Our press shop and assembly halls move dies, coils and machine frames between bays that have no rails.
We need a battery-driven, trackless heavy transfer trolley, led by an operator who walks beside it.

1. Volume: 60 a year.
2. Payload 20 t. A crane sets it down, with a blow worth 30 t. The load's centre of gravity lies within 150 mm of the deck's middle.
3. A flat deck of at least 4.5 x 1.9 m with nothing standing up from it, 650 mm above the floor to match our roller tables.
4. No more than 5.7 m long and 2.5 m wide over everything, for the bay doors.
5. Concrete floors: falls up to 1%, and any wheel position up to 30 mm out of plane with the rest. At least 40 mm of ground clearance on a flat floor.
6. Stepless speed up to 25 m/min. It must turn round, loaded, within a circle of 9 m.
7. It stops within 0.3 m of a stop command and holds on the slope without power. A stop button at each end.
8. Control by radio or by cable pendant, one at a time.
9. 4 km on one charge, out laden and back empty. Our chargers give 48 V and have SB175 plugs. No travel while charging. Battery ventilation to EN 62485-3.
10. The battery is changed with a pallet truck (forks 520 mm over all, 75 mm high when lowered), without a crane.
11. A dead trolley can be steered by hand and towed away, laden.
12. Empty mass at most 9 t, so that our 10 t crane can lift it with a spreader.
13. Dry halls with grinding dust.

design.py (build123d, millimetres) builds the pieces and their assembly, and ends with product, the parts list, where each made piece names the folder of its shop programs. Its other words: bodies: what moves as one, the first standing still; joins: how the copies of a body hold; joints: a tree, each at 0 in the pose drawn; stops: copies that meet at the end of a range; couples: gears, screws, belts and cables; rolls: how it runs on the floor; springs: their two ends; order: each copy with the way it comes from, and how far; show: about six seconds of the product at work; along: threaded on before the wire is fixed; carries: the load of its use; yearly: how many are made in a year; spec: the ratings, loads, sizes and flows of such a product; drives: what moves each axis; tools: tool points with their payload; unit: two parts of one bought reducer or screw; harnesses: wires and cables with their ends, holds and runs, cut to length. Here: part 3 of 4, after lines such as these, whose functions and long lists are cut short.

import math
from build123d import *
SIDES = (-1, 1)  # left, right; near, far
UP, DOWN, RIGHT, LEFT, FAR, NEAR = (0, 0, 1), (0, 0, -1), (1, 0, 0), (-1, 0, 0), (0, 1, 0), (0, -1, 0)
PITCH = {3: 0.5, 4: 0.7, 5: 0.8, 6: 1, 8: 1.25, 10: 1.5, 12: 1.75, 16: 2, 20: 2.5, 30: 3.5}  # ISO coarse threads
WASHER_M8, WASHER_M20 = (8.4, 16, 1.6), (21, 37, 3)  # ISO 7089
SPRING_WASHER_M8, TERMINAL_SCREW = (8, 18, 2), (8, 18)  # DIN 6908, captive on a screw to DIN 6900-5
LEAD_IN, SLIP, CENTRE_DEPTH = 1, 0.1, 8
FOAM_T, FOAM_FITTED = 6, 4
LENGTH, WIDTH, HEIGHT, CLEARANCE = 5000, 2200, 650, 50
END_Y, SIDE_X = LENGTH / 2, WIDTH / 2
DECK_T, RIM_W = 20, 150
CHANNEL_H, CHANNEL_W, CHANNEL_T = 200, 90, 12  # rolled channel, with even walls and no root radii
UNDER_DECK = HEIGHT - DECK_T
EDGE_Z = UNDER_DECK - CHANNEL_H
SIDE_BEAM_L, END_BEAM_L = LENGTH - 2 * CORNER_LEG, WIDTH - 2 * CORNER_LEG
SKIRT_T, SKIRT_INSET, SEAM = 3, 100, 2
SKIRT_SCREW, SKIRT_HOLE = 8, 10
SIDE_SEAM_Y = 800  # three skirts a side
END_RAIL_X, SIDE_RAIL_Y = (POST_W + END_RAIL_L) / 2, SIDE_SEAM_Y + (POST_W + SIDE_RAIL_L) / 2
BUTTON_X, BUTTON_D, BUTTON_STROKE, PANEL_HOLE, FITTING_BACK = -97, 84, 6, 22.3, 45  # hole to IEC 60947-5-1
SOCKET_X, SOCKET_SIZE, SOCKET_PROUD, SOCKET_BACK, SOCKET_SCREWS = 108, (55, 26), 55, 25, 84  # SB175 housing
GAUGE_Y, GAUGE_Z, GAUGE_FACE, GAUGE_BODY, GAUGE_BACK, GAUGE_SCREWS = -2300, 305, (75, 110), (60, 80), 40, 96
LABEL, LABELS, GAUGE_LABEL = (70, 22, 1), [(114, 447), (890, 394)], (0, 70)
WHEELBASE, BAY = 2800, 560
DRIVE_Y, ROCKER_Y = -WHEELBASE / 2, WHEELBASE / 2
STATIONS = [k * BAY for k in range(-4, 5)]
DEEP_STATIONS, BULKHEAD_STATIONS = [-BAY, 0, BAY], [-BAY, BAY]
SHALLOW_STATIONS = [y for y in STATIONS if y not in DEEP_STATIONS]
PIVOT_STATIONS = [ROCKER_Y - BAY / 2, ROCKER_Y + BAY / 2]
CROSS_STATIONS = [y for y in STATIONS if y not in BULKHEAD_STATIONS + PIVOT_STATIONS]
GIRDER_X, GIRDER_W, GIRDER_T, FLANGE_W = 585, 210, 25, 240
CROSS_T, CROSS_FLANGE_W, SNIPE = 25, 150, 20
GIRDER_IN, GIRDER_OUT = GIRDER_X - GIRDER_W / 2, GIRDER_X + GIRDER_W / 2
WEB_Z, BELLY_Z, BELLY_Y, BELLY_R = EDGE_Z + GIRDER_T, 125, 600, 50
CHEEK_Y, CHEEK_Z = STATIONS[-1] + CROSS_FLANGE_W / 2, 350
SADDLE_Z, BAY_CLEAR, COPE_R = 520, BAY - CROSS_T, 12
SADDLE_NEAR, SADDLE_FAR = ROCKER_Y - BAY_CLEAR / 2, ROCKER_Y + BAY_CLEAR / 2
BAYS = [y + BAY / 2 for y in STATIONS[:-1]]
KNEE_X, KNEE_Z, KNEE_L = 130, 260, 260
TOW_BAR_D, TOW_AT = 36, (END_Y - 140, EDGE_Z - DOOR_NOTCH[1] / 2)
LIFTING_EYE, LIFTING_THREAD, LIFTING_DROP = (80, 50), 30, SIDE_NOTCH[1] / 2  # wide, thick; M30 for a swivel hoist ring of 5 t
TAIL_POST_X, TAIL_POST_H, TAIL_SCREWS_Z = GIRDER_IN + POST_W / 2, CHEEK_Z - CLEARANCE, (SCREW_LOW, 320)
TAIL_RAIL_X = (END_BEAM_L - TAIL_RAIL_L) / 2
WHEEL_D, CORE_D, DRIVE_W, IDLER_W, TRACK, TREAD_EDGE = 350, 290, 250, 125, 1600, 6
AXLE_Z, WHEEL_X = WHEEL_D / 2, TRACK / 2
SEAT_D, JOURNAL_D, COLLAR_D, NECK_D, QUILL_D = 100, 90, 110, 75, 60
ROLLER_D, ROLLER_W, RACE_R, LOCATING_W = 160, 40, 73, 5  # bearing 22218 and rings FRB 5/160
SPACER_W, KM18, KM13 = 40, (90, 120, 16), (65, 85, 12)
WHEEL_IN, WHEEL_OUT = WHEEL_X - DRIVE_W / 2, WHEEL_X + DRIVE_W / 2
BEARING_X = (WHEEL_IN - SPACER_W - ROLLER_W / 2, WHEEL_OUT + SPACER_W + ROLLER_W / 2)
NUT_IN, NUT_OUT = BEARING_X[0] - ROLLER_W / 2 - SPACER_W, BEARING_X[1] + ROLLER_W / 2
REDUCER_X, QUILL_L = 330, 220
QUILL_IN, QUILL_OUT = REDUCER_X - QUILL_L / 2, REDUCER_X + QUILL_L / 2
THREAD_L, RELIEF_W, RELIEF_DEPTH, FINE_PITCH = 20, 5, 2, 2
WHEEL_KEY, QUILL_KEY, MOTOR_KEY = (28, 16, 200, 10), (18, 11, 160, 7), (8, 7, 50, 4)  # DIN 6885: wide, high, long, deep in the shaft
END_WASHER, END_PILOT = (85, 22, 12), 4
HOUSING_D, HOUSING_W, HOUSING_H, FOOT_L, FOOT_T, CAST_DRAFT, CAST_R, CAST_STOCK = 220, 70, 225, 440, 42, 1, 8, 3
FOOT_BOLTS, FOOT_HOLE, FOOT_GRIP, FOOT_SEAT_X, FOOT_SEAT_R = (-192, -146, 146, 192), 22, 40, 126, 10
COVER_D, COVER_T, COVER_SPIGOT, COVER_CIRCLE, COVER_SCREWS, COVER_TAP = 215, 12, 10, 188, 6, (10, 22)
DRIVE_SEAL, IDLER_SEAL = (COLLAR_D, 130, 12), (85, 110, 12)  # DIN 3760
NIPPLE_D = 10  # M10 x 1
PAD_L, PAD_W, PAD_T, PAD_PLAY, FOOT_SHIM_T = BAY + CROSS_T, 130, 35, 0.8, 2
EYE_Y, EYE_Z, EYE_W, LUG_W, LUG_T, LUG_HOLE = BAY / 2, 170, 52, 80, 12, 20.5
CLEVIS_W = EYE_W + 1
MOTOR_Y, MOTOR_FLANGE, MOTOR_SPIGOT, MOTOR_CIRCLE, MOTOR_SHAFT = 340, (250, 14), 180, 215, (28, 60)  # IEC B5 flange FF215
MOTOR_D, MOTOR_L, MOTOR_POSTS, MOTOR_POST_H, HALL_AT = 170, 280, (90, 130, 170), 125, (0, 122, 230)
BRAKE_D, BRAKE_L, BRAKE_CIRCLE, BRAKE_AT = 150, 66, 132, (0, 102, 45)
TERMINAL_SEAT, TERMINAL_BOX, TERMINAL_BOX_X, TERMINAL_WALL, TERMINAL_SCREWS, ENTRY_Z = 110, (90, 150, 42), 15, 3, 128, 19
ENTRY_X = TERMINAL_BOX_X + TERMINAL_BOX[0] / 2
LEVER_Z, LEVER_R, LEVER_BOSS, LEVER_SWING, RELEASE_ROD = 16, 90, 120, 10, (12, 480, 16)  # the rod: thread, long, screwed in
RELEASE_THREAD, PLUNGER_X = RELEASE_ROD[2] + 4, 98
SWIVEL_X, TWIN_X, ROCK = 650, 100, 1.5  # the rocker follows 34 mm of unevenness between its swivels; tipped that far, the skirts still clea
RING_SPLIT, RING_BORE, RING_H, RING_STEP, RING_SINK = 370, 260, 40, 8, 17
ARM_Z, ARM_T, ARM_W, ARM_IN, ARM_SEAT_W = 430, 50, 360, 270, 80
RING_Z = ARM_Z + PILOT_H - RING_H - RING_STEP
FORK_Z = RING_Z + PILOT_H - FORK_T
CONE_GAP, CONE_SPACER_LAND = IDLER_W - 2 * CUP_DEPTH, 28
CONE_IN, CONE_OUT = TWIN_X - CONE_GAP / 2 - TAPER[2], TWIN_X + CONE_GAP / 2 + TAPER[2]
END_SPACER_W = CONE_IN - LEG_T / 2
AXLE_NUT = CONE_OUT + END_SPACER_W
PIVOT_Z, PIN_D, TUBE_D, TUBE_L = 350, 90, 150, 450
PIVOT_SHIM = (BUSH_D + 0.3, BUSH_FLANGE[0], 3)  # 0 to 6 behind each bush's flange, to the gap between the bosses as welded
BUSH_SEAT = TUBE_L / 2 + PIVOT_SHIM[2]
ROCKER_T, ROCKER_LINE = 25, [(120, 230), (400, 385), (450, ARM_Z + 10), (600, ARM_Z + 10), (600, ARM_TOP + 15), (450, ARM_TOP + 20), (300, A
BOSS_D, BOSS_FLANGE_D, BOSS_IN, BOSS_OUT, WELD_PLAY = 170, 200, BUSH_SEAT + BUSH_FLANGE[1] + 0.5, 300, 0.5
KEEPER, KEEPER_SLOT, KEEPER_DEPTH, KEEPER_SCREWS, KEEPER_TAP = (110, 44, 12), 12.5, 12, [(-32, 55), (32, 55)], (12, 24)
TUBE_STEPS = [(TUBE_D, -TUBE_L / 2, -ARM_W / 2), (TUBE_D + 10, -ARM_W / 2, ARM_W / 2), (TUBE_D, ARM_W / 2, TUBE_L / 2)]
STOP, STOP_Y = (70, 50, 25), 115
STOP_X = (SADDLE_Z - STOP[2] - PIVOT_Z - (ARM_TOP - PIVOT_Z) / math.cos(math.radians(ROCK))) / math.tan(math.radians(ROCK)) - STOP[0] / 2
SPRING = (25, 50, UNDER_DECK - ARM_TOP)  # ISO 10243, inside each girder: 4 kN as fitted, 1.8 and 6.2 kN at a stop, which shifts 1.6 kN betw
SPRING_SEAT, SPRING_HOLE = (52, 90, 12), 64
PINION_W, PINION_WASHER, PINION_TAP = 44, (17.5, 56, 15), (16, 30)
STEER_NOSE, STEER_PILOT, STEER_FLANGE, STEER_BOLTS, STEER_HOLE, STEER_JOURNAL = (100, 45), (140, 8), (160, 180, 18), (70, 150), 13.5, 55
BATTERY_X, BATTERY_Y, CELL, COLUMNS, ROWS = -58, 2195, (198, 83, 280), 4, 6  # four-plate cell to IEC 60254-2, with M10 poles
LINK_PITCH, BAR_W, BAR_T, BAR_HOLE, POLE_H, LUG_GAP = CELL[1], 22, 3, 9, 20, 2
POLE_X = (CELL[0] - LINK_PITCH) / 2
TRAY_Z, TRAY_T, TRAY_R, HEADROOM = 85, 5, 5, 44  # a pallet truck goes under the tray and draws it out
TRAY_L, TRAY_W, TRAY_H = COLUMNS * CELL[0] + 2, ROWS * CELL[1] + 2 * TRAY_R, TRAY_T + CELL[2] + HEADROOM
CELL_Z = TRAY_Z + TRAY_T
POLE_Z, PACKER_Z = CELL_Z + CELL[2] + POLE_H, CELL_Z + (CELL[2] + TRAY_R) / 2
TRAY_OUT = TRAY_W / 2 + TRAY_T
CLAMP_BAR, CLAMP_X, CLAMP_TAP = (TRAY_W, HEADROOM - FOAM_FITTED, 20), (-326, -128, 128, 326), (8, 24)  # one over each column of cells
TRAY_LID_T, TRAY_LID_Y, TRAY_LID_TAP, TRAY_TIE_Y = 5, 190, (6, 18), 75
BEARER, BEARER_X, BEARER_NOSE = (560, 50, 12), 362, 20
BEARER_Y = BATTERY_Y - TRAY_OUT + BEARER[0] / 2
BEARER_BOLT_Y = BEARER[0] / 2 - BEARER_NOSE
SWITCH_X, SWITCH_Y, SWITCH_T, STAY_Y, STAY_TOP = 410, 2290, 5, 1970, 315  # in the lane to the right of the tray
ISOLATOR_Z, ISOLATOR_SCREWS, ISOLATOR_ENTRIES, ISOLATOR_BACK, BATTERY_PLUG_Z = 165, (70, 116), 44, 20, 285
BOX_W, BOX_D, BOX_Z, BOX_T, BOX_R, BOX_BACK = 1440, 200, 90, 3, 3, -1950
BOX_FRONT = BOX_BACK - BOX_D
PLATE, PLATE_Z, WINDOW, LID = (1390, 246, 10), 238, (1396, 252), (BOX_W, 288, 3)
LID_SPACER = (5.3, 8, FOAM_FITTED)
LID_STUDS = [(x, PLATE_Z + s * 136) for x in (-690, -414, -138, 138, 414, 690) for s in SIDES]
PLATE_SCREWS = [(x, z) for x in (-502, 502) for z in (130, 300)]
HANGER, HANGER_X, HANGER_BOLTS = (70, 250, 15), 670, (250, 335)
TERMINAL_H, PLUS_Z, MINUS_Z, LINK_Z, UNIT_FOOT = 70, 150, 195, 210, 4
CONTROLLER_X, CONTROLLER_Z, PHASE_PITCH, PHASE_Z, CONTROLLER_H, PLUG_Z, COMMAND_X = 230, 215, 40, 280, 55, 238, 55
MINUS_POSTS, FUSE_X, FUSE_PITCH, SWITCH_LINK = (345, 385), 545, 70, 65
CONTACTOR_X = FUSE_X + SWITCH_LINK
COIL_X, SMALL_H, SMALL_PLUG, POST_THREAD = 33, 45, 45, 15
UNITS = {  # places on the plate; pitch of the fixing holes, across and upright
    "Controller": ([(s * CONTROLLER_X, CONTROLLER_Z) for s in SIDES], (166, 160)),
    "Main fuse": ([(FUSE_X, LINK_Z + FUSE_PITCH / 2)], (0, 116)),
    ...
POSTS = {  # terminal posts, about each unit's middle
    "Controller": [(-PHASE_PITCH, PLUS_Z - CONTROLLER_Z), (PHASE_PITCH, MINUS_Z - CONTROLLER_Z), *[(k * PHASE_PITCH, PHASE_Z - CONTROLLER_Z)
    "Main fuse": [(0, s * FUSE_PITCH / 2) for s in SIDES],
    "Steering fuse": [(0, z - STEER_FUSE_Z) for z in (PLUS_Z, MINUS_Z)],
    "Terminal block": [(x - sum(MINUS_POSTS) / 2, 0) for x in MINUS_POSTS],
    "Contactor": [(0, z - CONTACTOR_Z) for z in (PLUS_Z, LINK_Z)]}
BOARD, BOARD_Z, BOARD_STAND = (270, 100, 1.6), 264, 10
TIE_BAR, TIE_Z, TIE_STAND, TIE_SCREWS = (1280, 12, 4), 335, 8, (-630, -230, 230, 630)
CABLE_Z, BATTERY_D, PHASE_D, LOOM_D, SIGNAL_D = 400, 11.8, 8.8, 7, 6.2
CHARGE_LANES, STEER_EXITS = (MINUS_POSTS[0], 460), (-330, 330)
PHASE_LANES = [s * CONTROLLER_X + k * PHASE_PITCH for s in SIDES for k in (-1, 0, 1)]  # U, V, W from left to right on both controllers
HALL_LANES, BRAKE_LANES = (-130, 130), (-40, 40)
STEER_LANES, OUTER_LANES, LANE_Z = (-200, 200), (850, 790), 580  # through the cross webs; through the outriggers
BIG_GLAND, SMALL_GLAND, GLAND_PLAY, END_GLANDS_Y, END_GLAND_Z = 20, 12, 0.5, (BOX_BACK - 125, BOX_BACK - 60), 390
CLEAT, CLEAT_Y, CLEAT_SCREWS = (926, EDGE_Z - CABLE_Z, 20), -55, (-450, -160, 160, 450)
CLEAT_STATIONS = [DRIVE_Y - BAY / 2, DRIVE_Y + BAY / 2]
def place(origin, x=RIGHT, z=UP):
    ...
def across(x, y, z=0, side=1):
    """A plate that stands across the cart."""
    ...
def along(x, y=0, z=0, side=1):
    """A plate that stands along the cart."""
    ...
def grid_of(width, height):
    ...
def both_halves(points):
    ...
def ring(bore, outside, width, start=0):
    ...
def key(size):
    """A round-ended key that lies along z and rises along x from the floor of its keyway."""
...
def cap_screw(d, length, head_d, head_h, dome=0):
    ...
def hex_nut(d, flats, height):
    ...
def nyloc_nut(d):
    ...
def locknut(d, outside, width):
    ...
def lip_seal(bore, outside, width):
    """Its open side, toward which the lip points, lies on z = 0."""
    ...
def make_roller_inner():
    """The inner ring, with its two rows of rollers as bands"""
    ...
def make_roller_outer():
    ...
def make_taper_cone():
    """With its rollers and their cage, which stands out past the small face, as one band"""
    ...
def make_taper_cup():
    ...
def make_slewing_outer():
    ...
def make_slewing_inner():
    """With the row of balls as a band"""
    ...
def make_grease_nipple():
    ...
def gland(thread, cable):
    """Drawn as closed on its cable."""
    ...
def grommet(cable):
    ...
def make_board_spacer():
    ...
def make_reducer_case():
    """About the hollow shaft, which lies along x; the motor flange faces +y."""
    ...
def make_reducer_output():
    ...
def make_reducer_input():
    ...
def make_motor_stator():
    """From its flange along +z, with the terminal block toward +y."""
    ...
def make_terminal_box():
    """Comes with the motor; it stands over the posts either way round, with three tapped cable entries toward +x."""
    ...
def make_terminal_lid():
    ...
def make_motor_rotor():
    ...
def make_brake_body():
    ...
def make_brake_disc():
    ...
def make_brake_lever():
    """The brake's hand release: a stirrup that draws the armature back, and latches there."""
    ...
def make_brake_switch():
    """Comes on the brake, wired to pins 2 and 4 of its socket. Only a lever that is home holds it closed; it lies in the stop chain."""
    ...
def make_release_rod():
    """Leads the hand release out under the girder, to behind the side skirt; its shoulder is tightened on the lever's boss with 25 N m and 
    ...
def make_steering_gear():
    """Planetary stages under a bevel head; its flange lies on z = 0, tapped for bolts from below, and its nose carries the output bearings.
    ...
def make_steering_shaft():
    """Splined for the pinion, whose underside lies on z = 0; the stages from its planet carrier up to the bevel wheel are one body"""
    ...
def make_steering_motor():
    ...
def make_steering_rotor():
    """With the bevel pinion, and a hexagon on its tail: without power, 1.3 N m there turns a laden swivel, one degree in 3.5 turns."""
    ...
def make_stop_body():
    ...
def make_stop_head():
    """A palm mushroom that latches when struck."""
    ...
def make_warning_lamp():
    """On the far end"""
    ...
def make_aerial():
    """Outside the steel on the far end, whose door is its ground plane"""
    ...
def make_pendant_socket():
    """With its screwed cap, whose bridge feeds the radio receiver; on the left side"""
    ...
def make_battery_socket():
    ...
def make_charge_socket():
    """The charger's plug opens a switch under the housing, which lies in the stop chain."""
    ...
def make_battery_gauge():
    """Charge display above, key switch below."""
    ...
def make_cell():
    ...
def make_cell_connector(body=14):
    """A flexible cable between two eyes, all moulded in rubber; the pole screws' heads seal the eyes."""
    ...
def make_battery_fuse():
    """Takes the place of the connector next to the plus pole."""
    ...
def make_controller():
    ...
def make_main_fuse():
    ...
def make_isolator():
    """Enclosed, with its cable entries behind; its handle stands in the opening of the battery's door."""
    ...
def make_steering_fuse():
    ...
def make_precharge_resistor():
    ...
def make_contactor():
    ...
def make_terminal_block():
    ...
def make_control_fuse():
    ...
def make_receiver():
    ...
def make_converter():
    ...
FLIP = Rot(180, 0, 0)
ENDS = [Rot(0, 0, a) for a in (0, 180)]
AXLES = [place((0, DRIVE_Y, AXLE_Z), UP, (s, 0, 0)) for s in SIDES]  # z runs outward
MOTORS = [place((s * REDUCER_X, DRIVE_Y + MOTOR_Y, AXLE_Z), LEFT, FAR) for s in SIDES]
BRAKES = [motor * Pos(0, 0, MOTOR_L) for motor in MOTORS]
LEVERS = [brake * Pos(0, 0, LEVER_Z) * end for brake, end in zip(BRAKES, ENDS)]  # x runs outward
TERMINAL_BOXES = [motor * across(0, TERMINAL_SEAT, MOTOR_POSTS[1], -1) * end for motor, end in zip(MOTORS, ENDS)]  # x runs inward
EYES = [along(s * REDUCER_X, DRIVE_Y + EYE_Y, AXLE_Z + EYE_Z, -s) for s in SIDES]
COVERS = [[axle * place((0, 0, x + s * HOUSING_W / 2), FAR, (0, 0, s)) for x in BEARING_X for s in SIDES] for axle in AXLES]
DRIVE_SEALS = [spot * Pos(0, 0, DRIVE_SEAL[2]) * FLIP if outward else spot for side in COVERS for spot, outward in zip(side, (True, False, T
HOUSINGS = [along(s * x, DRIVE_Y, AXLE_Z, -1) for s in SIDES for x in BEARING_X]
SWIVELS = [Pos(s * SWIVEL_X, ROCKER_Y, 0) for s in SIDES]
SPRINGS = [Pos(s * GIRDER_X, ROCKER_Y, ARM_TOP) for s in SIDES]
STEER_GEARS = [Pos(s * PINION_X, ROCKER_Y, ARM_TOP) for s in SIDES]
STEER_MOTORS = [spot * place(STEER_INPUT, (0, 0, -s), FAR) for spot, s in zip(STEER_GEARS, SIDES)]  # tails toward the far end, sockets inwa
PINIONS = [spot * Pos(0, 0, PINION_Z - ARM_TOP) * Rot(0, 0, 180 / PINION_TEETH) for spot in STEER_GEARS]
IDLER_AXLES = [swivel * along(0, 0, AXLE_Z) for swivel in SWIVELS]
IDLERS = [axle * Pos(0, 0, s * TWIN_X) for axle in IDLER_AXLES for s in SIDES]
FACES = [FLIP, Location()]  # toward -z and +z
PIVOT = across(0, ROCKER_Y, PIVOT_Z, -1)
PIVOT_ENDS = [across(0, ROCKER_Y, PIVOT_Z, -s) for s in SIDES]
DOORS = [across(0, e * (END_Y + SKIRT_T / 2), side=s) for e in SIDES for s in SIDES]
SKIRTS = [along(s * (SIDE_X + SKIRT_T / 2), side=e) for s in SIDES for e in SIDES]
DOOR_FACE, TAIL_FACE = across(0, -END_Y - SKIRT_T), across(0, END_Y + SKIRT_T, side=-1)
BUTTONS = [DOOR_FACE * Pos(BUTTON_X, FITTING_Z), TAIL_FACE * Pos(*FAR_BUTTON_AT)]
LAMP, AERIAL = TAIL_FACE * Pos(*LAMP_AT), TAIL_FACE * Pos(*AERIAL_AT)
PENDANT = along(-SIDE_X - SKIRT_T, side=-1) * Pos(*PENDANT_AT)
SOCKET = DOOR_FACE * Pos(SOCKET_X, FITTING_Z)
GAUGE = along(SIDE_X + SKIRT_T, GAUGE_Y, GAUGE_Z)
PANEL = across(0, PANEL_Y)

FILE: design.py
END_ROW, TAIL_ROW = both_halves(DOOR_SCREWS), both_halves(TAIL_SCREWS) + BATTERY_DOOR_SCREWS
SIDE_ROW = both_halves(SIDE_SCREWS) + MIDDLE_SCREWS
SKIRT_SCREWS = ([face * Pos(*spot) for face, row in ((DOOR_FACE, END_ROW), (TAIL_FACE, TAIL_ROW)) for spot in row]
                + [along(s * (SIDE_X + SKIRT_T), y, z, s) for s in SIDES for y, z in SIDE_ROW])

# The cells lie in series, row by row, from plus at the near right to minus at the far right.
TRAY = Pos(BATTERY_X, BATTERY_Y, TRAY_Z)
CELL_X = [BATTERY_X + (k - (COLUMNS - 1) / 2) * CELL[0] for k in range(COLUMNS)]
CELL_Y = [BATTERY_Y + (k - (ROWS - 1) / 2) * CELL[1] for k in range(ROWS)]
OUTER_POLES = (CELL_X[0] - POLE_X, CELL_X[-1] + POLE_X)
END_POLES = [(OUTER_POLES[1], CELL_Y[-1]), (OUTER_POLES[1], CELL_Y[0])]  # minus, plus
POLES = [(x + s * POLE_X, y) for y in CELL_Y for x in CELL_X for s in SIDES]
LINKS = ([Pos(x - CELL[0] / 2, y, POLE_Z) for y in CELL_Y for x in CELL_X[:0:-1]]
         + [place((OUTER_POLES[k % 2], y + CELL[1] / 2, POLE_Z), FAR) for k, y in enumerate(CELL_Y[:-1])])
CLAMPS = [TRAY * along(x, 0, TRAY_H - CLAMP_BAR[1] / 2) for x in CLAMP_X]
ISOLATOR = across(SWITCH_X, SWITCH_Y, ISOLATOR_Z, -1)
BATTERY_SOCKET = across(SWITCH_X, SWITCH_Y - SWITCH_T + SKIRT_T, BATTERY_PLUG_Z, -1)
STUDS = [across(x, BOX_FRONT, z) for x, z in LID_STUDS]
BOX_TERMINALS = (  # place, and what lies under the screw's head
    [(x, PLUS_Z, BAR_T + LUG_GAP * (x == CONTACTOR_X)) for x in PLUS_SPOTS]
    + [(x, MINUS_Z, BAR_T + LUG_GAP * (x in (MINUS_SPOTS[0], *MINUS_POSTS))) for x in MINUS_SPOTS]
    + [(x, PHASE_Z, LUG_GAP) for x in PHASE_LANES] + [(FUSE_X, LINK_Z + FUSE_PITCH, LUG_GAP), (FUSE_X, LINK_Z, BAR_T + 2 * LUG_GAP), (CONTACTOR_X, LINK_Z, BAR_T)])


def in_back(lanes):
    return [across(x, BOX_BACK, CABLE_Z, -1) for x in lanes]


def in_end(side, k, z):
    return along(side * BOX_W / 2, END_GLANDS_Y[k], z, side)


BATTERY_GLANDS = [in_end(1, 0, END_GLAND_Z), in_end(1, 1, END_GLAND_Z), *[across(x, BOX_FRONT, CABLE_Z) for x in CHARGE_LANES],
                  *in_back(STEER_EXITS)]  # battery, charger, steering
PHASE_GLANDS = [*in_back(PHASE_LANES), in_end(-1, 0, END_GLAND_Z)]  # motors, pendant
LOOM_GLANDS = [in_end(-1, 1, END_GLAND_Z)]  # far end
LARGE_GLANDS = BATTERY_GLANDS + PHASE_GLANDS + LOOM_GLANDS
SIGNAL_GLANDS = [*in_back(HALL_LANES + BRAKE_LANES), across(BUTTON_X, BOX_FRONT, CABLE_Z), in_end(1, 1, TIE_Z), in_end(-1, 0, TIE_Z)]  # last: doors, gauge, aerial
VENTS = [in_end(1, 0, TIE_Z), in_end(-1, 1, TIE_Z)]
TRAY_GLANDS = [along(BATTERY_X + TRAY_L / 2 + TRAY_T, y, POLE_Z + LUG_GAP) for _, y in END_POLES]
MOTOR_GLANDS = [box * along(ENTRY_X, -s * k * PHASE_PITCH, ENTRY_Z) for box, s in zip(TERMINAL_BOXES, SIDES) for k in (-1, 0, 1)]
BATTERY_WAYS = [[*[across(x, y, LANE_Z) for y in STATIONS[1:-1]], across(SWITCH_X, STAY_Y, z)] for x, z in zip(OUTER_LANES, (BATTERY_PLUG_Z, ISOLATOR_Z))]
STEER_WAYS = [[across(x, y, LANE_Z) for y in STATIONS[1:-2]] for x in STEER_LANES]
AERIAL_WAY, TAIL_WAY = [[across(-x, y, LANE_Z) for y in STATIONS[1:]] for x in OUTER_LANES]
BATTERY_GROMMETS = [spot for way in BATTERY_WAYS + STEER_WAYS for spot in way]
UNDER_CLEATS = [Pos(x, y + CLEAT_Y, CABLE_Z - CLEAT[1]) * FLIP for y in CLEAT_STATIONS for x in CLEAT_SCREWS]


def copies(piece, places):
    return [spot * piece for spot in places]


def on_plate(name):
    return [PANEL * Pos(*spot) for spot in UNITS[name][0]]


if __name__ == "__main__":
    assembly = Compound(children=[
        Pos(0, 0, HEIGHT - DECK_T / 2) * make_deck_plate(),  # Deck plate-1
        *copies(make_side_rim(), [Pos(s * (SIDE_X - RIM_W / 2), 0, HEIGHT - DECK_T / 2) for s in SIDES]),  # Side rim
        *copies(make_end_rim(), [end * Pos(0, -END_Y, HEIGHT - DECK_T / 2) for end in ENDS]),  # End rim
        *copies(make_side_beam(), [end * place((-SIDE_X, -SIDE_BEAM_L / 2, EDGE_Z + CHANNEL_H / 2), UP, FAR) for end in ENDS]),  # Side beam
        place((END_BEAM_L / 2, -END_Y, EDGE_Z + CHANNEL_H / 2), UP, LEFT) * make_end_beam(),  # End beam-1
        place((-END_BEAM_L / 2, END_Y, EDGE_Z + CHANNEL_H / 2), UP, RIGHT) * make_vented_beam(),  # Vented beam-1
        *copies(make_corner_post(), [Pos(x, y) * Rot(0, 0, a) for (x, y), a in zip(grid_of(WIDTH, LENGTH), (180, 90, 270, 0))]),  # Corner post
        *copies(make_skirt_post(), [place((s * SIDE_X, e * SIDE_SEAM_Y, CLEARANCE), (0, s, 0)) for s in SIDES for e in SIDES]),  # Skirt post
        Pos(0, -END_Y, CLEARANCE) * make_skirt_post(),  # Skirt post-5
        *copies(make_tail_post(), [place((s * TAIL_POST_X, END_Y, CLEARANCE), LEFT) for s in SIDES]),  # Tail post
        *copies(make_end_rail(), [Pos(s * END_RAIL_X, -END_Y, CLEARANCE) for s in SIDES]),  # End rail
        *copies(make_tail_rail(), [place((s * TAIL_RAIL_X, END_Y, CLEARANCE), LEFT) for s in SIDES]),  # Tail rail
        *copies(make_side_rail(), [place((s * SIDE_X, e * SIDE_RAIL_Y, CLEARANCE), (0, s, 0)) for s in SIDES for e in SIDES]),  # Side rail

        *copies(make_middle_rail(), [place((s * SIDE_X, 0, CLEARANCE), (0, s, 0)) for s in SIDES]),  # Middle rail

        *copies(make_girder_web(), [along(s * x) for s in SIDES for x in (GIRDER_IN + GIRDER_T / 2, GIRDER_OUT - GIRDER_T / 2)]),  # Girder web
        *copies(make_girder_flange(), [along(s * GIRDER_X) for s in SIDES]),  # Girder flange
        *copies(make_tow_bar(), [along(s * GIRDER_X, e * (TOW_AT[0] + WELD_PLAY / 2), TOW_AT[1]) for s in SIDES for e in SIDES]),  # Tow bar
        *copies(make_saddle_flange(), [Pos(s * GIRDER_X, ROCKER_Y, SADDLE_Z + GIRDER_T / 2) for s in SIDES]),  # Saddle flange
        *copies(make_tail_flange(), [Pos(s * GIRDER_X, (SADDLE_FAR + CHEEK_Y) / 2, EDGE_Z + GIRDER_T / 2) for s in SIDES]),  # Tail flange
        *copies(make_girder_rib(), [across(s * GIRDER_X, y, (WEB_Z + UNDER_DECK) / 2) for s in SIDES for y in SHALLOW_STATIONS]),  # Girder rib
        *copies(make_belly_rib(), [across(s * GIRDER_X, y, (BELLY_Z + UNDER_DECK) / 2) for s in SIDES for y in DEEP_STATIONS]),  # Belly rib
        *copies(make_cross_web(), [across(0, y) for y in CROSS_STATIONS]),  # Cross web
        *copies(make_cross_flange(), [Pos(0, y, EDGE_Z + GIRDER_T / 2) for y in CROSS_STATIONS]),  # Cross flange
        *copies(make_bulkhead(), [across(0, y) for y in BULKHEAD_STATIONS]),  # Bulkhead
        *copies(make_pivot_beam(), [across(0, y) for y in PIVOT_STATIONS]),  # Pivot beam
        *copies(make_pivot_boss(), PIVOT_ENDS),  # Pivot boss
        *copies(make_pivot_knee(), [along(s * KNEE_X, ROCKER_Y + e * (BAY + CROSS_T) / 2, side=e) for e in SIDES for s in SIDES]),  # Pivot knee
        *copies(make_outrigger(), [across(0, y, side=s) for s in SIDES for y in SHALLOW_STATIONS]),  # Outrigger
        *copies(make_gusset(), [across(0, y, side=s) for s in SIDES for y in DEEP_STATIONS]),  # Gusset
        *copies(make_stringer(), [along(0, y, (WEB_Z + UNDER_DECK) / 2) for y in BAYS if y != ROCKER_Y]),  # Stringer
        *copies(make_stringer(), [along(s * (SIDE_X - RIM_W), y, (WEB_Z + UNDER_DECK) / 2) for s in SIDES for y in BAYS if y != DRIVE_Y]),  # Stringer
        *copies(make_pad_web(), [along(s * BEARING_X[1], DRIVE_Y, EDGE_Z + CHANNEL_H / 2) for s in SIDES]),  # Pad web
        *copies(make_drive_pad(), [place((s * x, DRIVE_Y, EDGE_Z), FAR, DOWN) for s in SIDES for x in BEARING_X]),  # Drive pad
        *copies(make_torque_lug(), [eye * Pos(0, 0, s * (CLEVIS_W + LUG_T) / 2) for eye in EYES for s in SIDES]),  # Torque lug
        *copies(make_rocker_stop(), [Pos(x, ROCKER_Y + y, SADDLE_Z - STOP[2] / 2) for x, y in grid_of(2 * STOP_X, 2 * STOP_Y)]),  # Rocker stop
        *copies(make_lifting_eye(), [along(x, y, EDGE_Z - LIFTING_DROP) for x, y in grid_of(WIDTH - LIFTING_EYE[1], WHEELBASE)]),  # Lifting eye
        *copies(make_lifting_rib(), [end * place((-SIDE_X, y, EDGE_Z + CHANNEL_H / 2), UP, FAR) for end in ENDS for y in (DRIVE_Y, ROCKER_Y)]),  # Lifting rib
        *copies(make_spring_seat(), [Pos(s * GIRDER_X, ROCKER_Y, UNDER_DECK - SPRING_SEAT[2]) for s in SIDES]),  # Spring seat
        *copies(make_tray_runner(), [across(0, BEARER_Y, side=s) for s in SIDES]),  # Tray runner
        across(0, STAY_Y) * make_runner_stay(),  # Runner stay-1
        across(0, SWITCH_Y - SWITCH_T / 2) * make_switch_plate(),  # Switch plate-1
        *copies(make_box_hanger(), [across(s * HANGER_X, BOX_BACK + HANGER[2] / 2, EDGE_Z - HANGER[1] / 2) for s in SIDES]),  # Box hanger

        DOORS[0] * make_button_door(),  # Button door-1
        DOORS[3] * make_tail_door(),  # Tail door-1
        DOORS[3] * make_battery_door(),  # Battery door-1
        DOORS[2] * make_lamp_door(),  # Lamp door-1
        DOORS[1] * make_socket_door(),  # Socket door-1
        *copies(make_side_skirt(), SKIRTS[1::2]),  # Side skirt
        SKIRTS[0] * make_pendant_skirt(),  # Pendant skirt-1
        SKIRTS[2] * make_gauge_skirt(),  # Gauge skirt-1
        *copies(make_middle_skirt(), SKIRTS[::2]),  # Middle skirt
        *copies(hex_bolt(SKIRT_SCREW, 16), [spot * Pos(0, 0, WASHER_M8[2]) for spot in SKIRT_SCREWS]),  # Skirt screw
        *copies(ring(*WASHER_M8), SKIRT_SCREWS),  # Skirt washer
        *copies(make_name_plate(), [DOOR_FACE * Pos(*LABELS[0], -SKIRT_T), DOOR_FACE * Pos(*LABELS[1]), GAUGE * Pos(*GAUGE_LABEL)]),  # Name plate
        *copies(make_stop_body(), BUTTONS),  # Stop switch
        *copies(make_stop_head(), BUTTONS),  # Stop button
        LAMP * make_warning_lamp(),  # Warning lamp-1
        AERIAL * make_aerial(),  # Aerial-1
        PENDANT * make_pendant_socket(),  # Pendant socket-1
        *copies(hex_nut(22, 28, 6), [spot * Pos(0, 0, -SKIRT_T) * FLIP for spot in [*BUTTONS, LAMP, AERIAL, PENDANT]]),  # Panel nut
        SOCKET * make_charge_socket(),  # Charge socket-1
        GAUGE * make_battery_gauge(),  # Battery gauge-1
        *copies(cap_screw(5, 12, 9.5, 2.75, 2), [SOCKET * Pos(s * SOCKET_SCREWS / 2, 0) for s in SIDES]),  # Panel screw
        *copies(cap_screw(5, 12, 9.5, 2.75, 2), [GAUGE * Pos(0, s * GAUGE_SCREWS / 2, -SKIRT_T) * FLIP for s in SIDES]),  # Panel screw
        *copies(cap_screw(5, 12, 9.5, 2.75, 2), [across(SWITCH_X + s * SOCKET_SCREWS / 2, SWITCH_Y, BATTERY_PLUG_Z, -1) for s in SIDES]),  # Panel screw

        *copies(make_drive_shaft(), AXLES),  # Drive shaft
        *copies(make_drive_core(), [axle * Pos(0, 0, WHEEL_X) for axle in AXLES]),  # Drive core
        *copies(make_drive_tread(), [axle * Pos(0, 0, WHEEL_X) for axle in AXLES]),  # Drive tread
        *copies(key(WHEEL_KEY), [axle * Pos(key_floor(SEAT_D, WHEEL_KEY), 0, WHEEL_X) for axle in AXLES]),  # Wheel key
        *copies(key(QUILL_KEY), [axle * Pos(key_floor(QUILL_D, QUILL_KEY), 0, REDUCER_X) for axle in AXLES]),  # Reducer key
        *copies(make_shaft_spacer(), [axle * Pos(0, 0, x) for axle in AXLES for x in (NUT_IN, WHEEL_OUT)]),  # Shaft spacer
        *copies(locknut(*KM18), [axle * Pos(0, 0, x) for axle in AXLES for x in (NUT_IN - KM18[2], NUT_OUT)]),  # Shaft nut
        *copies(make_roller_inner(), [axle * Pos(0, 0, x) for axle in AXLES for x in BEARING_X]),  # Roller bearing inner
        *copies(make_roller_outer(), [axle * Pos(0, 0, x) for axle in AXLES for x in BEARING_X]),  # Roller bearing outer
        *copies(ring(148, ROLLER_D - 0.1, LOCATING_W, ROLLER_W / 2), [axle * Pos(0, 0, BEARING_X[1]) * face for axle in AXLES for face in FACES]),  # Locating ring
        *copies(make_bearing_housing(), HOUSINGS),  # Bearing housing
        *copies(make_foot_shim(), [spot * across(0, HOUSING_H + FOOT_SHIM_T / 2) for spot in HOUSINGS]),  # Foot shim
        *copies(make_seal_cover(), [spot for side in COVERS for spot in side[:3]]),  # Seal cover
        *copies(lip_seal(*DRIVE_SEAL), DRIVE_SEALS),  # Drive seal
        *copies(make_blind_cover(), [side[3] for side in COVERS]),  # Blind cover
        *copies(hex_bolt(10, 30), [spot * Pos(x, y, COVER_T) for side in COVERS for spot in side for x, y in COVER_SPOTS]),  # Cover screw
        *copies(ring(*WASHER_M20), [spot * across(x, HOUSING_H - FOOT_GRIP) for spot in HOUSINGS for x in FOOT_BOLTS]),  # Foot washer
        *copies(hex_bolt(20, 70), [spot * across(x, HOUSING_H - FOOT_GRIP - WASHER_M20[2]) for spot in HOUSINGS for x in FOOT_BOLTS]),  # Foot bolt
        *copies(make_grease_nipple(), [spot * along(HOUSING_D / 2) for spot in HOUSINGS] + [PIVOT * across(0, -TUBE_STEPS[1][0] / 2)]),  # Grease nipple
        *copies(make_reducer_case(), [Pos(s * REDUCER_X, DRIVE_Y, AXLE_Z) for s in SIDES]),  # Reducer case
        *copies(make_reducer_output(), [axle * Pos(0, 0, REDUCER_X) for axle in AXLES]),  # Reducer output
        *copies(make_reducer_input(), MOTORS),  # Reducer input
        *copies(make_end_washer(), [axle * Pos(0, 0, QUILL_IN) * FLIP for axle in AXLES]),  # End washer
        *copies(hex_bolt(20, 50), [axle * Pos(0, 0, QUILL_IN - END_WASHER[2]) * FLIP for axle in AXLES]),  # End bolt
        *copies(ring(20, 44, EYE_W, -EYE_W / 2), EYES),  # Torque bush
        *copies(hex_bolt(20, 110), [eye * Pos(0, 0, CLEVIS_W / 2 + LUG_T) for eye in EYES]),  # Torque bolt
        *copies(nyloc_nut(20), [eye * FLIP * Pos(0, 0, CLEVIS_W / 2 + LUG_T) for eye in EYES]),  # Torque nut
        *copies(make_motor_stator(), MOTORS),  # Motor stator
        *copies(make_motor_rotor(), MOTORS),  # Motor rotor
        *copies(hex_bolt(12, 30), [motor * Pos(x, y, MOTOR_FLANGE[1]) for motor in MOTORS for x, y in MOTOR_SPOTS]),  # Motor bolt
        *copies(make_terminal_screw(), [motor * across(0, MOTOR_POST_H + LUG_GAP, z, -1) for motor in MOTORS for z in MOTOR_POSTS]),  # Phase screw
        *copies(make_terminal_box(), TERMINAL_BOXES),  # Terminal box
        *copies(make_terminal_lid(), [box * Pos(0, 0, TERMINAL_BOX[2]) for box in TERMINAL_BOXES]),  # Terminal lid
        *copies(cap_screw(5, 55, 8.5, 5), [box * Pos(0, s * TERMINAL_SCREWS / 2, TERMINAL_BOX[2] + TERMINAL_WALL) for box in TERMINAL_BOXES for s in SIDES]),  # Terminal lid screw
        *copies(make_brake_body(), BRAKES),  # Brake body
        *copies(make_brake_disc(), BRAKES),  # Brake disc
        *copies(make_brake_lever(), LEVERS),  # Brake lever
        *copies(make_brake_switch(), LEVERS),  # Brake switch
        *copies(make_release_rod(), [lever * along(LEVER_BOSS - RELEASE_ROD[2]) for lever in LEVERS]),  # Release rod
        *copies(cap_screw(6, 80, 10, 6), [motor * Pos(x, y, MOTOR_L + BRAKE_L) for motor in MOTORS for x, y in BRAKE_SPOTS]),  # Brake screw

        *copies(make_rocker_arm(), [place((s * SWIVEL_X, ROCKER_Y, ARM_Z), (s, 0, 0), DOWN) for s in SIDES]),  # Rocker arm
        *copies(make_rocker_web(), [across(0, ROCKER_Y + s * (ARM_W + ROCKER_T) / 2) for s in SIDES]),  # Rocker web
        PIVOT * Rot(0, 0, -90) * make_rocker_tube(),  # Rocker tube-1
        *copies(ring(*PIVOT_SHIM), [end * Pos(0, 0, TUBE_L / 2) for end in PIVOT_ENDS]),  # Pivot shim
        *copies(make_pivot_bush(), [end * Pos(0, 0, BUSH_SEAT) for end in PIVOT_ENDS]),  # Pivot bush
        *copies(cap_screw(16, 25, 24, 16), SPRINGS),  # Spring guide
        *copies(ring(*SPRING), SPRINGS),  # Rocker spring
        PIVOT * make_pivot_pin(),  # Pivot pin-1
        PIVOT * Pos(0, 0, BOSS_OUT) * make_keeper_plate(),  # Keeper plate-1
        *copies(hex_bolt(12, 30), [PIVOT * Pos(x, y, BOSS_OUT + KEEPER[2]) for x, y in KEEPER_SCREWS]),  # Keeper bolt
        *copies(make_slewing_inner(), [swivel * Pos(0, 0, RING_Z) for swivel in SWIVELS]),  # Slewing ring inner
        *copies(make_slewing_outer(), [swivel * Pos(0, 0, RING_Z) for swivel in SWIVELS]),  # Slewing ring outer
        *copies(cap_screw(16, 50, 24, 16), [swivel * Pos(x, y, RING_Z + RING_STEP + RING_SINK) * FLIP for swivel in SWIVELS for x, y in INNER_SPOTS]),  # Ring bolt
        *copies(hex_bolt(16, 55), [swivel * Pos(x, y, FORK_Z) * FLIP for swivel in SWIVELS for x, y in OUTER_SPOTS]),  # Fork screw
        *copies(make_fork_plate(), [swivel * Pos(0, 0, FORK_Z) for swivel in SWIVELS]),  # Fork plate
        *copies(make_fork_leg(), [swivel * along(0) for swivel in SWIVELS]),  # Fork leg
        *copies(make_steering_gear(), STEER_GEARS),  # Steering gear
        *copies(make_steering_motor(), STEER_MOTORS),  # Steering motor
        *copies(make_steering_shaft(), PINIONS),  # Steering shaft
        *copies(make_steering_rotor(), STEER_MOTORS),  # Steering rotor
        *copies(cap_screw(12, 65, 18, 12), [spot * Pos(x, y, -ARM_T) * FLIP for spot in STEER_GEARS for x, y in STEER_SPOTS]),  # Steering bolt
        *copies(make_steering_pinion(), PINIONS),  # Steering pinion
        *copies(make_pinion_washer(), [spot * FLIP for spot in PINIONS]),  # Pinion washer
        *copies(hex_bolt(16, 40), [spot * FLIP * Pos(0, 0, PINION_WASHER[2]) for spot in PINIONS]),  # Pinion bolt
        *copies(make_idler_axle(), IDLER_AXLES),  # Idler axle
        *copies(locknut(*KM13), [axle * face * Pos(0, 0, AXLE_NUT) for axle in IDLER_AXLES for face in FACES]),  # Axle nut
        *copies(make_cone_spacer(), IDLERS),  # Cone spacer
        *copies(make_end_spacer(), [axle * Pos(0, 0, s * (CONE_OUT + END_SPACER_W / 2)) for axle in IDLER_AXLES for s in SIDES]),  # End spacer
        *copies(make_end_spacer(), [axle * Pos(0, 0, CONE_IN - END_SPACER_W / 2) for axle in IDLER_AXLES]),  # End spacer
        *copies(make_idler_core(), IDLERS),  # Idler core
        *copies(make_idler_tread(), IDLERS),  # Idler tread
        *copies(make_taper_cone(), [idler * face * Pos(0, 0, CONE_GAP / 2) for idler in IDLERS for face in FACES]),  # Taper bearing cone
        *copies(make_taper_cup(), [idler * face * Pos(0, 0, CONE_GAP / 2) for idler in IDLERS for face in FACES]),  # Taper bearing cup
        *copies(lip_seal(*IDLER_SEAL), [idler * face * Pos(0, 0, IDLER_W / 2 - LEAD_IN - IDLER_SEAL[2]) for idler in IDLERS for face in FACES]),  # Idler seal

        TRAY * along(0) * make_battery_tray(),  # Battery tray-1
        *copies(make_tray_end(), [TRAY * along(s * (TRAY_L + TRAY_T) / 2, 0, TRAY_H / 2) for s in SIDES]),  # Tray end
        *copies(make_tray_bearer(), [place((BATTERY_X + s * BEARER_X, BEARER_Y, TRAY_Z - BEARER[2] / 2), FAR) for s in SIDES]),  # Tray bearer
        *copies(hex_bolt(12, 25), [Pos(BATTERY_X + s * BEARER_X, BEARER_Y + BEARER_BOLT_Y, TRAY_Z) for s in SIDES]),  # Bearer bolt
        *copies(make_cell(), [Pos(x, y, CELL_Z) * ENDS[k % 2] for k, y in enumerate(CELL_Y) for x in CELL_X]),  # Cell
        *copies(make_cell_packer(), [across(BATTERY_X, BATTERY_Y + s * (TRAY_W - TRAY_R) / 2, PACKER_Z) for s in SIDES]),  # Cell packer
        *copies(make_clamp_bar(), CLAMPS),  # Clamp bar
        *copies(make_clamp_pad(), [clamp * across(0, -(CLAMP_BAR[1] + FOAM_T) / 2) for clamp in CLAMPS]),  # Clamp pad
        *copies(hex_bolt(8, 25), [clamp * along(s * TRAY_OUT, side=s) for s in SIDES for clamp in CLAMPS]),  # Clamp screw
        LINKS[0] * make_battery_fuse(),  # Battery fuse-1
        *copies(make_cell_connector(), LINKS[1:]),  # Cell connector
        *copies(cap_screw(10, 16, 20, 12), [Pos(*pole, POLE_Z + LUG_GAP) for pole in POLES]),  # Pole screw
        TRAY * Pos(0, 0, TRAY_H) * make_tray_lid(),  # Tray lid-1
        *copies(cap_screw(6, 20, 10.5, 3.3, 2.5), [TRAY * Pos(x, s * TRAY_LID_Y, TRAY_H + TRAY_LID_T) for x in CLAMP_X for s in SIDES]),  # Tray lid screw
        BATTERY_SOCKET * make_battery_socket(),  # Battery socket-1
        ISOLATOR * make_isolator(),  # Isolator-1
        *copies(cap_screw(5, 10, 8.5, 5), [across(x, SWITCH_Y + UNIT_FOOT, z, -1) for x, z in ISOLATOR_SPOTS]),  # Isolator screw

        along(0, BOX_BACK) * make_box_shell(),  # Box shell-1
        *copies(make_box_end(), [along(s * (BOX_W - BOX_T) / 2, BOX_BACK) for s in SIDES]),  # Box end
        across(0, BOX_FRONT + BOX_T / 2) * make_box_front(),  # Box front-1
        *copies(ring(0, 5, 18), [stud * Pos(0, 0, -BOX_T) for stud in STUDS]),  # Lid stud
        *copies(ring(*LID_SPACER), STUDS),  # Lid spacer
        across(0, BOX_FRONT) * make_lid_gasket(),  # Lid gasket-1
        across(0, BOX_FRONT - FOAM_FITTED) * make_box_lid(),  # Box lid-1
        *copies(nyloc_nut(5), [stud * Pos(0, 0, FOAM_FITTED + LID[2]) for stud in STUDS]),  # Lid nut
        PANEL * Pos(0, 0, -PLATE[2] / 2) * make_mounting_plate(),  # Mounting plate-1
        *copies(cap_screw(6, 12, 10, 6), [across(x, BOX_BACK, z, -1) for x, z in PLATE_SCREWS]),  # Plate screw
        *copies(hex_bolt(10, 30), [PANEL * Pos(*spot) for spot in HANGER_SPOTS]),  # Hanger bolt
        *copies(make_controller(), on_plate("Controller")),  # Controller
        *copies(make_main_fuse(), on_plate("Main fuse")),  # Main fuse
        *copies(make_steering_fuse(), on_plate("Steering fuse")),  # Steering fuse
        *copies(make_precharge_resistor(), on_plate("Precharge resistor")),  # Precharge resistor
        *copies(make_contactor(), on_plate("Contactor")),  # Contactor
        *copies(make_control_fuse(), on_plate("Control fuse")),  # Control fuse
        *copies(make_receiver(), on_plate("Receiver")),  # Receiver
        *copies(make_converter(), on_plate("Converter")),  # Converter
        *copies(make_terminal_block(), on_plate("Terminal block")),  # Terminal block
        *copies(cap_screw(5, 12, 8.5, 5), [PANEL * Pos(x, z, UNIT_FOOT) for x, z in UNIT_SPOTS]),  # Unit screw
        PANEL * Pos(FUSE_X + SWITCH_LINK / 2, LINK_Z, TERMINAL_H) * make_switch_link(),  # Switch link-1
        PANEL * Pos(0, PLUS_Z, TERMINAL_H) * make_plus_bar(),  # Plus bar-1
        PANEL * Pos(0, MINUS_Z, TERMINAL_H) * make_minus_bar(),  # Minus bar-1
        *copies(make_terminal_screw(), [PANEL * Pos(x, z, TERMINAL_H + under) for x, z, under in BOX_TERMINALS]),  # Terminal screw
        *copies(make_board_spacer(), [PANEL * Pos(*spot) for spot in BOARD_SPOTS]),  # Board spacer
        PANEL * Pos(0, BOARD_Z, BOARD_STAND) * make_control_board(),  # Control board-1
        *copies(cap_screw(3, 6, 5.5, 3), [PANEL * Pos(x, z, BOARD_STAND + BOARD[2]) for x, z in BOARD_SPOTS]),  # Board screw
        *copies(ring(4.3, 10, TIE_STAND), [PANEL * Pos(x, TIE_Z) for x in TIE_SCREWS]),  # Tie spacer
        PANEL * Pos(0, TIE_Z, TIE_STAND + TIE_BAR[2] / 2) * make_tie_bar(),  # Tie bar-1

        *copies(cap_screw(4, 20, 7.6, 2.2, 1.6), [PANEL * Pos(x, TIE_Z, TIE_STAND + TIE_BAR[2]) for x in TIE_SCREWS]),  # Tie screw
        *copies(gland(BIG_GLAND, BATTERY_D), BATTERY_GLANDS + TRAY_GLANDS),  # Battery gland
        *copies(gland(BIG_GLAND, PHASE_D), PHASE_GLANDS + MOTOR_GLANDS),  # Phase gland
        *copies(gland(BIG_GLAND, LOOM_D), LOOM_GLANDS),  # Loom gland
        *copies(gland(SMALL_GLAND, SIGNAL_D), SIGNAL_GLANDS),  # Signal gland
        *copies(gland(SMALL_GLAND, 3), VENTS),  # Box vent
        *copies(hex_nut(BIG_GLAND, BIG_GLAND + 4, 4), [spot * Pos(0, 0, -BOX_T) * FLIP for spot in LARGE_GLANDS]),  # Large gland nut
        *copies(hex_nut(BIG_GLAND, BIG_GLAND + 4, 4), [spot * Pos(0, 0, -TRAY_T) * FLIP for spot in TRAY_GLANDS]),  # Large gland nut
        *copies(hex_nut(SMALL_GLAND, SMALL_GLAND + 4, 4), [spot * Pos(0, 0, -BOX_T) * FLIP for spot in SIGNAL_GLANDS + VENTS]),  # Small gland nut
        *copies(make_cable_cleat(), [across(0, y + CLEAT_Y, CABLE_Z) * face for face in FACES[::-1] for y in CLEAT_STATIONS]),  # Cable cleat
        *copies(ring(*WASHER_M8), UNDER_CLEATS),  # Cleat washer
        *copies(hex_bolt(8, 80), [spot * Pos(0, 0, WASHER_M8[2]) for spot in UNDER_CLEATS]),  # Cleat screw
        *copies(grommet(BATTERY_D), BATTERY_GROMMETS),  # Battery grommet
        *copies(grommet(LOOM_D), TAIL_WAY),  # Loom grommet
        *copies(grommet(SIGNAL_D), AERIAL_WAY),  # Signal grommet
    ])


# ======== Pieces

BLUE, YELLOW, DARK, MACHINE = "#1c8fdc paint", "#e2b01c paint", "#26282c paint", "#6f7780 paint"
S235, S355, ALLOY = "mild steel S235", "structural steel S355", "alloy steel 42CrMo4"


def made(material, finish, *names):
    return {name: {"folder": name.lower().replace(" ", "_"), "material": material, "finish": finish} for name in names}


def bought(what, material, finish, grams, threads=()):
    return {"bought": what, "material": material, "finish": finish, "grams": grams, **({"threads": list(threads)} if threads else {})}


def thread(d, start, end, spots=((0, 0),), pitch=None, male=False):
    return [{"male": male, "d": d, "pitch": pitch or PITCH[d], "from": [x, y, start], "to": [x, y, end]} for x, y in spots]


def post_threads(name):
    return thread(8, TERMINAL_H, TERMINAL_H - POST_THREAD, POSTS[name])


REDUCER = "bevel-helical gearbox reducer 66:1, three stages, hollow shaft 60, 2700 N m"
MOTOR = "brushless DC motor 48 V 4000 W 1500 rpm, 40 N m for 2 minutes, with Hall sensors and terminal box, IEC B5"
BRAKE = "spring-applied electromagnetic brake 32 N m, 24 V 40 W, with latching hand release and its monitoring switch"
STEERING = ("servo gear motor 48 V 750 W 3000 rpm with driver, multi-turn absolute encoder and second shaft end, RS-485; "
            "bevel-planetary gearbox reducer 250:1, 1100 N m, splined shaft ISO 14 8 x 42 x 48")
STOP_SWITCH = "emergency stop switch, latching palm mushroom, 22 mm, two NC contacts, M12 plug"
ROLLER_BEARING, TAPER_BEARING = "spherical roller bearing 22218 E, 90 x 160 x 40", "taper roller bearing 32014 X, 70 x 110 x 25"
SLEWING_RING = "sealed four-point slewing ring bearing 260 x 510 x 48, outer gear of 100 teeth, module 5"

PIECES = {
    **made(S235, BLUE, "Deck plate", "Side rim", "End rim", "Side beam", "End beam", "Corner post", "Skirt post", "End rail", "Side rail", "Middle rail",
           "Girder web", "Girder flange", "Saddle flange", "Tail flange", "Girder rib", "Belly rib", "Cross web", "Cross flange", "Bulkhead", "Pivot beam",
           "Pivot boss", "Pivot knee", "Outrigger", "Gusset", "Stringer", "Pad web", "Drive pad", "Torque lug", "Rocker stop", "Box hanger",
           "Vented beam", "Tail post", "Tail rail", "Lifting rib", "Tray runner", "Runner stay", "Switch plate", "Spring seat"),
    **made(S355, BLUE, "Tow bar"),
    **made(S235, YELLOW, "Button door", "Lamp door", "Socket door", "Side skirt", "Gauge skirt", "Middle skirt", "Tail door", "Battery door", "Pendant skirt"),
    **made(S355, DARK, "Rocker arm", "Rocker web", "Rocker tube", "Fork plate", "Fork leg"),
    **made(S235, DARK, "Battery tray", "Tray end", "Tray bearer", "Box shell", "Box end", "Box front", "Box lid", "Lifting eye"),
    **made(S235, MACHINE, "Seal cover", "Blind cover"),
    **made(S235, "zinc steel", "End washer", "Keeper plate", "Foot shim", "Release rod", "Pinion washer"),
    **made("cast steel", MACHINE, "Drive core", "Idler core", "Bearing housing"),
    **made("rubber PU", "#e8861c plastic", "Drive tread", "Idler tread"),
    **made(ALLOY, "steel", "Drive shaft", "Idler axle", "Pivot pin", "Steering pinion"),
    **made("steel C45", "steel", "Shaft spacer", "Cone spacer", "End spacer"),
    **made("phosphor bronze", "bronze", "Pivot bush"),
    **made("copper", "copper", "Switch link", "Plus bar", "Minus bar"),
    **made("aluminium 5052-H32", "aluminium", "Mounting plate", "Name plate", "Tie bar"),
    **made("acetal (POM)", "white plastic", "Cable cleat"),
    **made("PVC", "grey plastic", "Clamp bar"),
    **made("PP", "white plastic", "Cell packer", "Tray lid"),
    **made("foam", "black rubber", "Lid gasket", "Clamp pad"),
    **made("FR4", "green plastic", "Control board"),
    # Bolts are of class 8.8, and 10.9 at feet and slewing rings; those in tapped holes, terminals apart, are set with threadlocker.
    # The lid's studs are self-clinching: their ribbed heads sink flush into the sheet, and are left undrawn
    **{name: {"bought": size} for name, size in {
        "Skirt screw": "ISO4017 M8x16", "Skirt washer": "ISO7089 M8", "Panel screw": "ISO7380 M5x12", "Cover screw": "ISO4017 M10x30",
        "Foot bolt": "ISO4017 M20x70", "Foot washer": "ISO7089 M20", "End bolt": "ISO4017 M20x50", "Torque bolt": "ISO4017 M20x110",
        "Torque nut": "ISO7040 M20", "Motor bolt": "ISO4017 M12x30", "Brake screw": "ISO4762 M6x80",
        "Keeper bolt": "ISO4017 M12x30", "Ring bolt": "ISO4762 M16x50", "Fork screw": "ISO4017 M16x55", "Bearer bolt": "ISO4017 M12x25",
        "Clamp screw": "ISO4017 M8x25", "Tray lid screw": "ISO7380 M6x20", "Terminal lid screw": "ISO4762 M5x55", "Plate screw": "ISO4762 M6x12",
        "Hanger bolt": "ISO4017 M10x30", "Unit screw": "ISO4762 M5x12", "Board screw": "ISO4762 M3x6",
        "Tie screw": "ISO7380 M4x20", "Cleat screw": "ISO4017 M8x80", "Cleat washer": "ISO7089 M8", "Steering bolt": "ISO4762 M12x65",
        "Pinion bolt": "ISO4017 M16x40", "Spring guide": "ISO4762 M16x25",
        "Isolator screw": "ISO4762 M5x10", "Lid stud": "STUD M5x18", "Lid nut": "ISO7040 M5"}.items()},
    **{name: bought("hexagon screw M8 x 18 with captive conical spring lock washer, DIN 6900-5", "steel", "zinc steel", 15,
                    thread(TERMINAL_SCREW[0], 0, SPRING_WASHER_M8[2] - TERMINAL_SCREW[1], male=True)) for name in ("Phase screw", "Terminal screw")},
    "Wheel key": bought("parallel key DIN 6885 A 28 x 16 x 200", "steel", "steel", 680),
    "Reducer key": bought("parallel key DIN 6885 A 18 x 11 x 160", "steel", "steel", 240),
    "Pivot shim": bought("shim rings DIN 988 110 x 140, packed to suit", "steel", "steel", 140),
    "Rocker spring": bought("compression die spring ISO 10243, heavy load, 50 x 25, free length 178, 144 N/mm, ends ground", "spring steel", "#c0281e paint", 1100),
    "Shaft nut": bought("self-locking shaft nut KM18, M90 x 2", "steel", "steel", 560, thread(KM18[0], 0, KM18[2], pitch=FINE_PITCH)),
    "Axle nut": bought("self-locking shaft nut KM13, M65 x 2", "steel", "steel", 200, thread(KM13[0], 0, KM13[2], pitch=FINE_PITCH)),
    "Roller bearing inner": bought(ROLLER_BEARING, "steel", "steel", 2100),
    "Roller bearing outer": bought(ROLLER_BEARING, "steel", "steel", 1300),
    "Locating ring": bought("locating ring FRB 5/160", "steel", "steel", 110),
    "Taper bearing cone": bought(TAPER_BEARING, "steel", "steel", 570),
    "Taper bearing cup": bought(TAPER_BEARING, "steel", "steel", 270),
    "Slewing ring inner": bought(SLEWING_RING, "steel", "blackened steel", 16500),
    "Slewing ring outer": bought(SLEWING_RING, "steel", "blackened steel", 25500, thread(16, 0, RING_H, OUTER_SPOTS)),
    "Steering gear": bought(STEERING, "steel", MACHINE, 15000, thread(12, 0, STEER_FLANGE[2], STEER_SPOTS)),
    "Steering shaft": bought(STEERING, "steel", "steel", 3500, thread(PINION_TAP[0], 2, 2 + PINION_TAP[1])),
    "Steering motor": bought(STEERING, "aluminium", DARK, 2400),
    "Steering rotor": bought(STEERING, "steel", "steel", 900),
    "Drive seal": bought("shaft lip seal DIN 3760 110 x 130 x 12", "rubber NBR", "black rubber", 80),
    "Idler seal": bought("shaft lip seal DIN 3760 85 x 110 x 12", "rubber NBR", "black rubber", 75),
    "Grease nipple": bought("grease nipple DIN 71412 A M10 x 1", "steel", "zinc steel", 7, thread(NIPPLE_D, 0, -6, pitch=1, male=True)),
    "Torque bush": bought("steel-sleeved rubber bush 20 x 44 x 52", "steel", "black rubber", 220),
    "Reducer case": bought(REDUCER, "cast iron", MACHINE, 72000,
                           [{"male": False, "d": 12, "pitch": PITCH[12], "from": [x, MOTOR_Y, z], "to": [x, MOTOR_Y - 20, z]} for x, z in MOTOR_SPOTS]),
    "Reducer output": bought(REDUCER, "steel", "steel", 13000),
    "Reducer input": bought(REDUCER, "steel", "steel", 3500),
    "Motor stator": bought(MOTOR, "aluminium", DARK, 26000, thread(6, MOTOR_L, MOTOR_L - 18, BRAKE_SPOTS) + [
        {"male": False, "d": 8, "pitch": PITCH[8], "from": [0, MOTOR_POST_H, z], "to": [0, MOTOR_POST_H - POST_THREAD, z]} for z in MOTOR_POSTS] + [
        {"male": False, "d": 5, "pitch": PITCH[5], "from": [0, TERMINAL_SEAT, z], "to": [0, TERMINAL_SEAT - 14, z]}
        for z in [MOTOR_POSTS[1] + s * TERMINAL_SCREWS / 2 for s in SIDES]]),
    "Terminal box": bought(MOTOR, "aluminium", DARK, 450, [
        {"male": False, "d": BIG_GLAND, "pitch": 1.5, "from": [ENTRY_X, k * PHASE_PITCH, ENTRY_Z], "to": [ENTRY_X - 3 * TERMINAL_WALL, k * PHASE_PITCH, ENTRY_Z]}
        for k in (-1, 0, 1)]),
    "Terminal lid": bought(MOTOR, "aluminium", DARK, 110),
    "Motor rotor": bought(MOTOR, "steel", "steel", 10000),
    "Brake body": bought(BRAKE, "steel", "zinc steel", 4200),
    "Brake switch": bought(BRAKE, "PA6-GF30", "black plastic", 30),
    "Brake disc": bought(BRAKE, "steel", "blackened steel", 500),
    "Brake lever": bought(BRAKE, "steel", "zinc steel", 280, [
        {"male": False, "d": RELEASE_ROD[0], "pitch": PITCH[RELEASE_ROD[0]], "from": [LEVER_BOSS, 0, 0], "to": [LEVER_BOSS - RELEASE_THREAD, 0, 0]}]),
    "Cell connector": bought("insulated flexible cell connector 35 mm2, M10", "copper", "black rubber", 60),
    "Pole screw": bought("pole screw M10 x 16 with insulated head", "steel", "black plastic", 20, thread(10, 0, -16, male=True)),
    "Cell": bought("sealed lead-acid traction cell 2 V 180 Ah", "PP", "#3a3c40 plastic", 12600,
                   thread(10, CELL[2] + POLE_H, CELL[2] + POLE_H - POST_THREAD, [(s * POLE_X, 0) for s in SIDES])),
    "Controller": bought("brushless motor controller 48 V, 60 A, 150 A for 2 minutes, with adjustable power limit; enable and direction inputs 24 V, speed input 0 to 5 V, ready and pulse outputs 24 V PNP",
                         "aluminium", "aluminium", 2200, post_threads("Controller")),
    "Battery fuse": bought("insulated bolt-in fuse 200 A 80 V, M10", "copper", "#c0281e plastic", 110),
    "Steering fuse": bought("fuse 25 A 80 V in a two-pole bus bar holder", "PA6-GF30", "black plastic", 160, post_threads("Steering fuse")),
    "Precharge resistor": bought("precharge resistor 47 ohm with blocking diode, in an aluminium case", "aluminium", "aluminium", 70),
    "Main fuse": bought("fuse 125 A 80 V in its holder", "bakelite", "black plastic", 220, post_threads("Main fuse")),
    "Isolator": bought("enclosed battery isolator 48 V 250 A with lockable handle", "PA6-GF30", "#c0281e plastic", 950),
    "Contactor": bought("DC contactor 200 A with mirror contact, coil 24 V 12 W", "PA6-GF30", "black plastic", 900, post_threads("Contactor")),
    "Terminal block": bought("insulated terminal block, two bridged M8 posts", "PA6-GF30", "black plastic", 180, post_threads("Terminal block")),
    "Control fuse": bought("fuse 7.5 A 80 V in its holder", "PA6-GF30", "black plastic", 50),
    "Receiver": bought("radio remote receiver 24 V 3 W, five command relays that switch 24 V, speed output 0 to 10 V, two stop relays", "ABS", "#e2b01c plastic", 500),
    "Aerial": bought("radio aerial 433 MHz, low dome, panel mount M22, with its lead", "ASA", "black plastic", 110, thread(22, 0, -14, pitch=1.5, male=True)),
    "Pendant socket": bought("panel feed-through socket, 16 poles, with bridging cap", "brass", "zinc steel", 120, thread(22, 0, -20, pitch=1.5, male=True)),
    "Converter": bought("isolated DC converter 48 V to 24 V, 8 A", "aluminium", "aluminium", 700),
    "Stop switch": bought(STOP_SWITCH, "PA6", "#8c1016 plastic", 90, thread(22, 0, -20, pitch=1.5, male=True)),
    "Stop button": bought(STOP_SWITCH, "PA6", "#b4141c plastic", 70),
    "Warning lamp": bought("LED warning lamp with sounder 24 V 3 W, 22 mm", "PC", "#e8641c plastic", 110, thread(22, 0, -20, pitch=1.5, male=True)),
    "Panel nut": bought("panel nut M22 x 1.5", "PA6", "black plastic", 3, thread(22, 0, 6, pitch=1.5)),
    **{name: bought(what, "PC", "#aeb4b4 plastic", grams, thread(5, -SKIRT_T, -SKIRT_T - 10, grid_of(SOCKET_SCREWS, 0))) for name, what, grams in (
        ("Charge socket", "charging connector SB175 in a panel mount with brass inserts and a plug switch, two NC contacts", 190),
        ("Battery socket", "battery connector SB175 in a panel mount with brass inserts", 160))},
    "Battery gauge": bought("charge gauge with key switch 48 V 10 A, brass inserts", "ABS", "#23232b plastic", 200, thread(5, 0, 10, grid_of(0, GAUGE_SCREWS))),
    "Board spacer": bought("hexagon spacer M3 x 10, male and female", "brass", "brass", 2, thread(3, 0, -6, male=True) + thread(3, BOARD_STAND, 3)),
    "Lid spacer": bought("spacer sleeve 5.3 x 8 x 4", "brass", "brass", 1),
    "Tie spacer": bought("spacer sleeve 4.3 x 10 x 8", "aluminium", "aluminium", 1.4),
    "Battery gland": bought("cable gland M20 x 1.5 for 10 to 14", "PA6", "grey plastic", 12, thread(BIG_GLAND, 0, -9, pitch=1.5, male=True)),
    "Phase gland": bought("cable gland M20 x 1.5 for 6 to 12", "PA6", "grey plastic", 12, thread(BIG_GLAND, 0, -9, pitch=1.5, male=True)),
    "Loom gland": bought("cable gland M20 x 1.5 for 5 to 9", "PA6", "grey plastic", 12, thread(BIG_GLAND, 0, -9, pitch=1.5, male=True)),
    "Signal gland": bought("cable gland M12 x 1.5 for 3 to 7", "PA6", "grey plastic", 5, thread(SMALL_GLAND, 0, -9, pitch=1.5, male=True)),
    "Box vent": bought("breather plug M12 x 1.5", "PA6", "grey plastic", 5, thread(SMALL_GLAND, 0, -9, pitch=1.5, male=True)),
    "Large gland nut": bought("gland nut M20 x 1.5", "PA6", "grey plastic", 2, thread(BIG_GLAND, 0, 4, pitch=1.5)),
    "Small gland nut": bought("gland nut M12 x 1.5", "PA6", "grey plastic", 1, thread(SMALL_GLAND, 0, 4, pitch=1.5)),
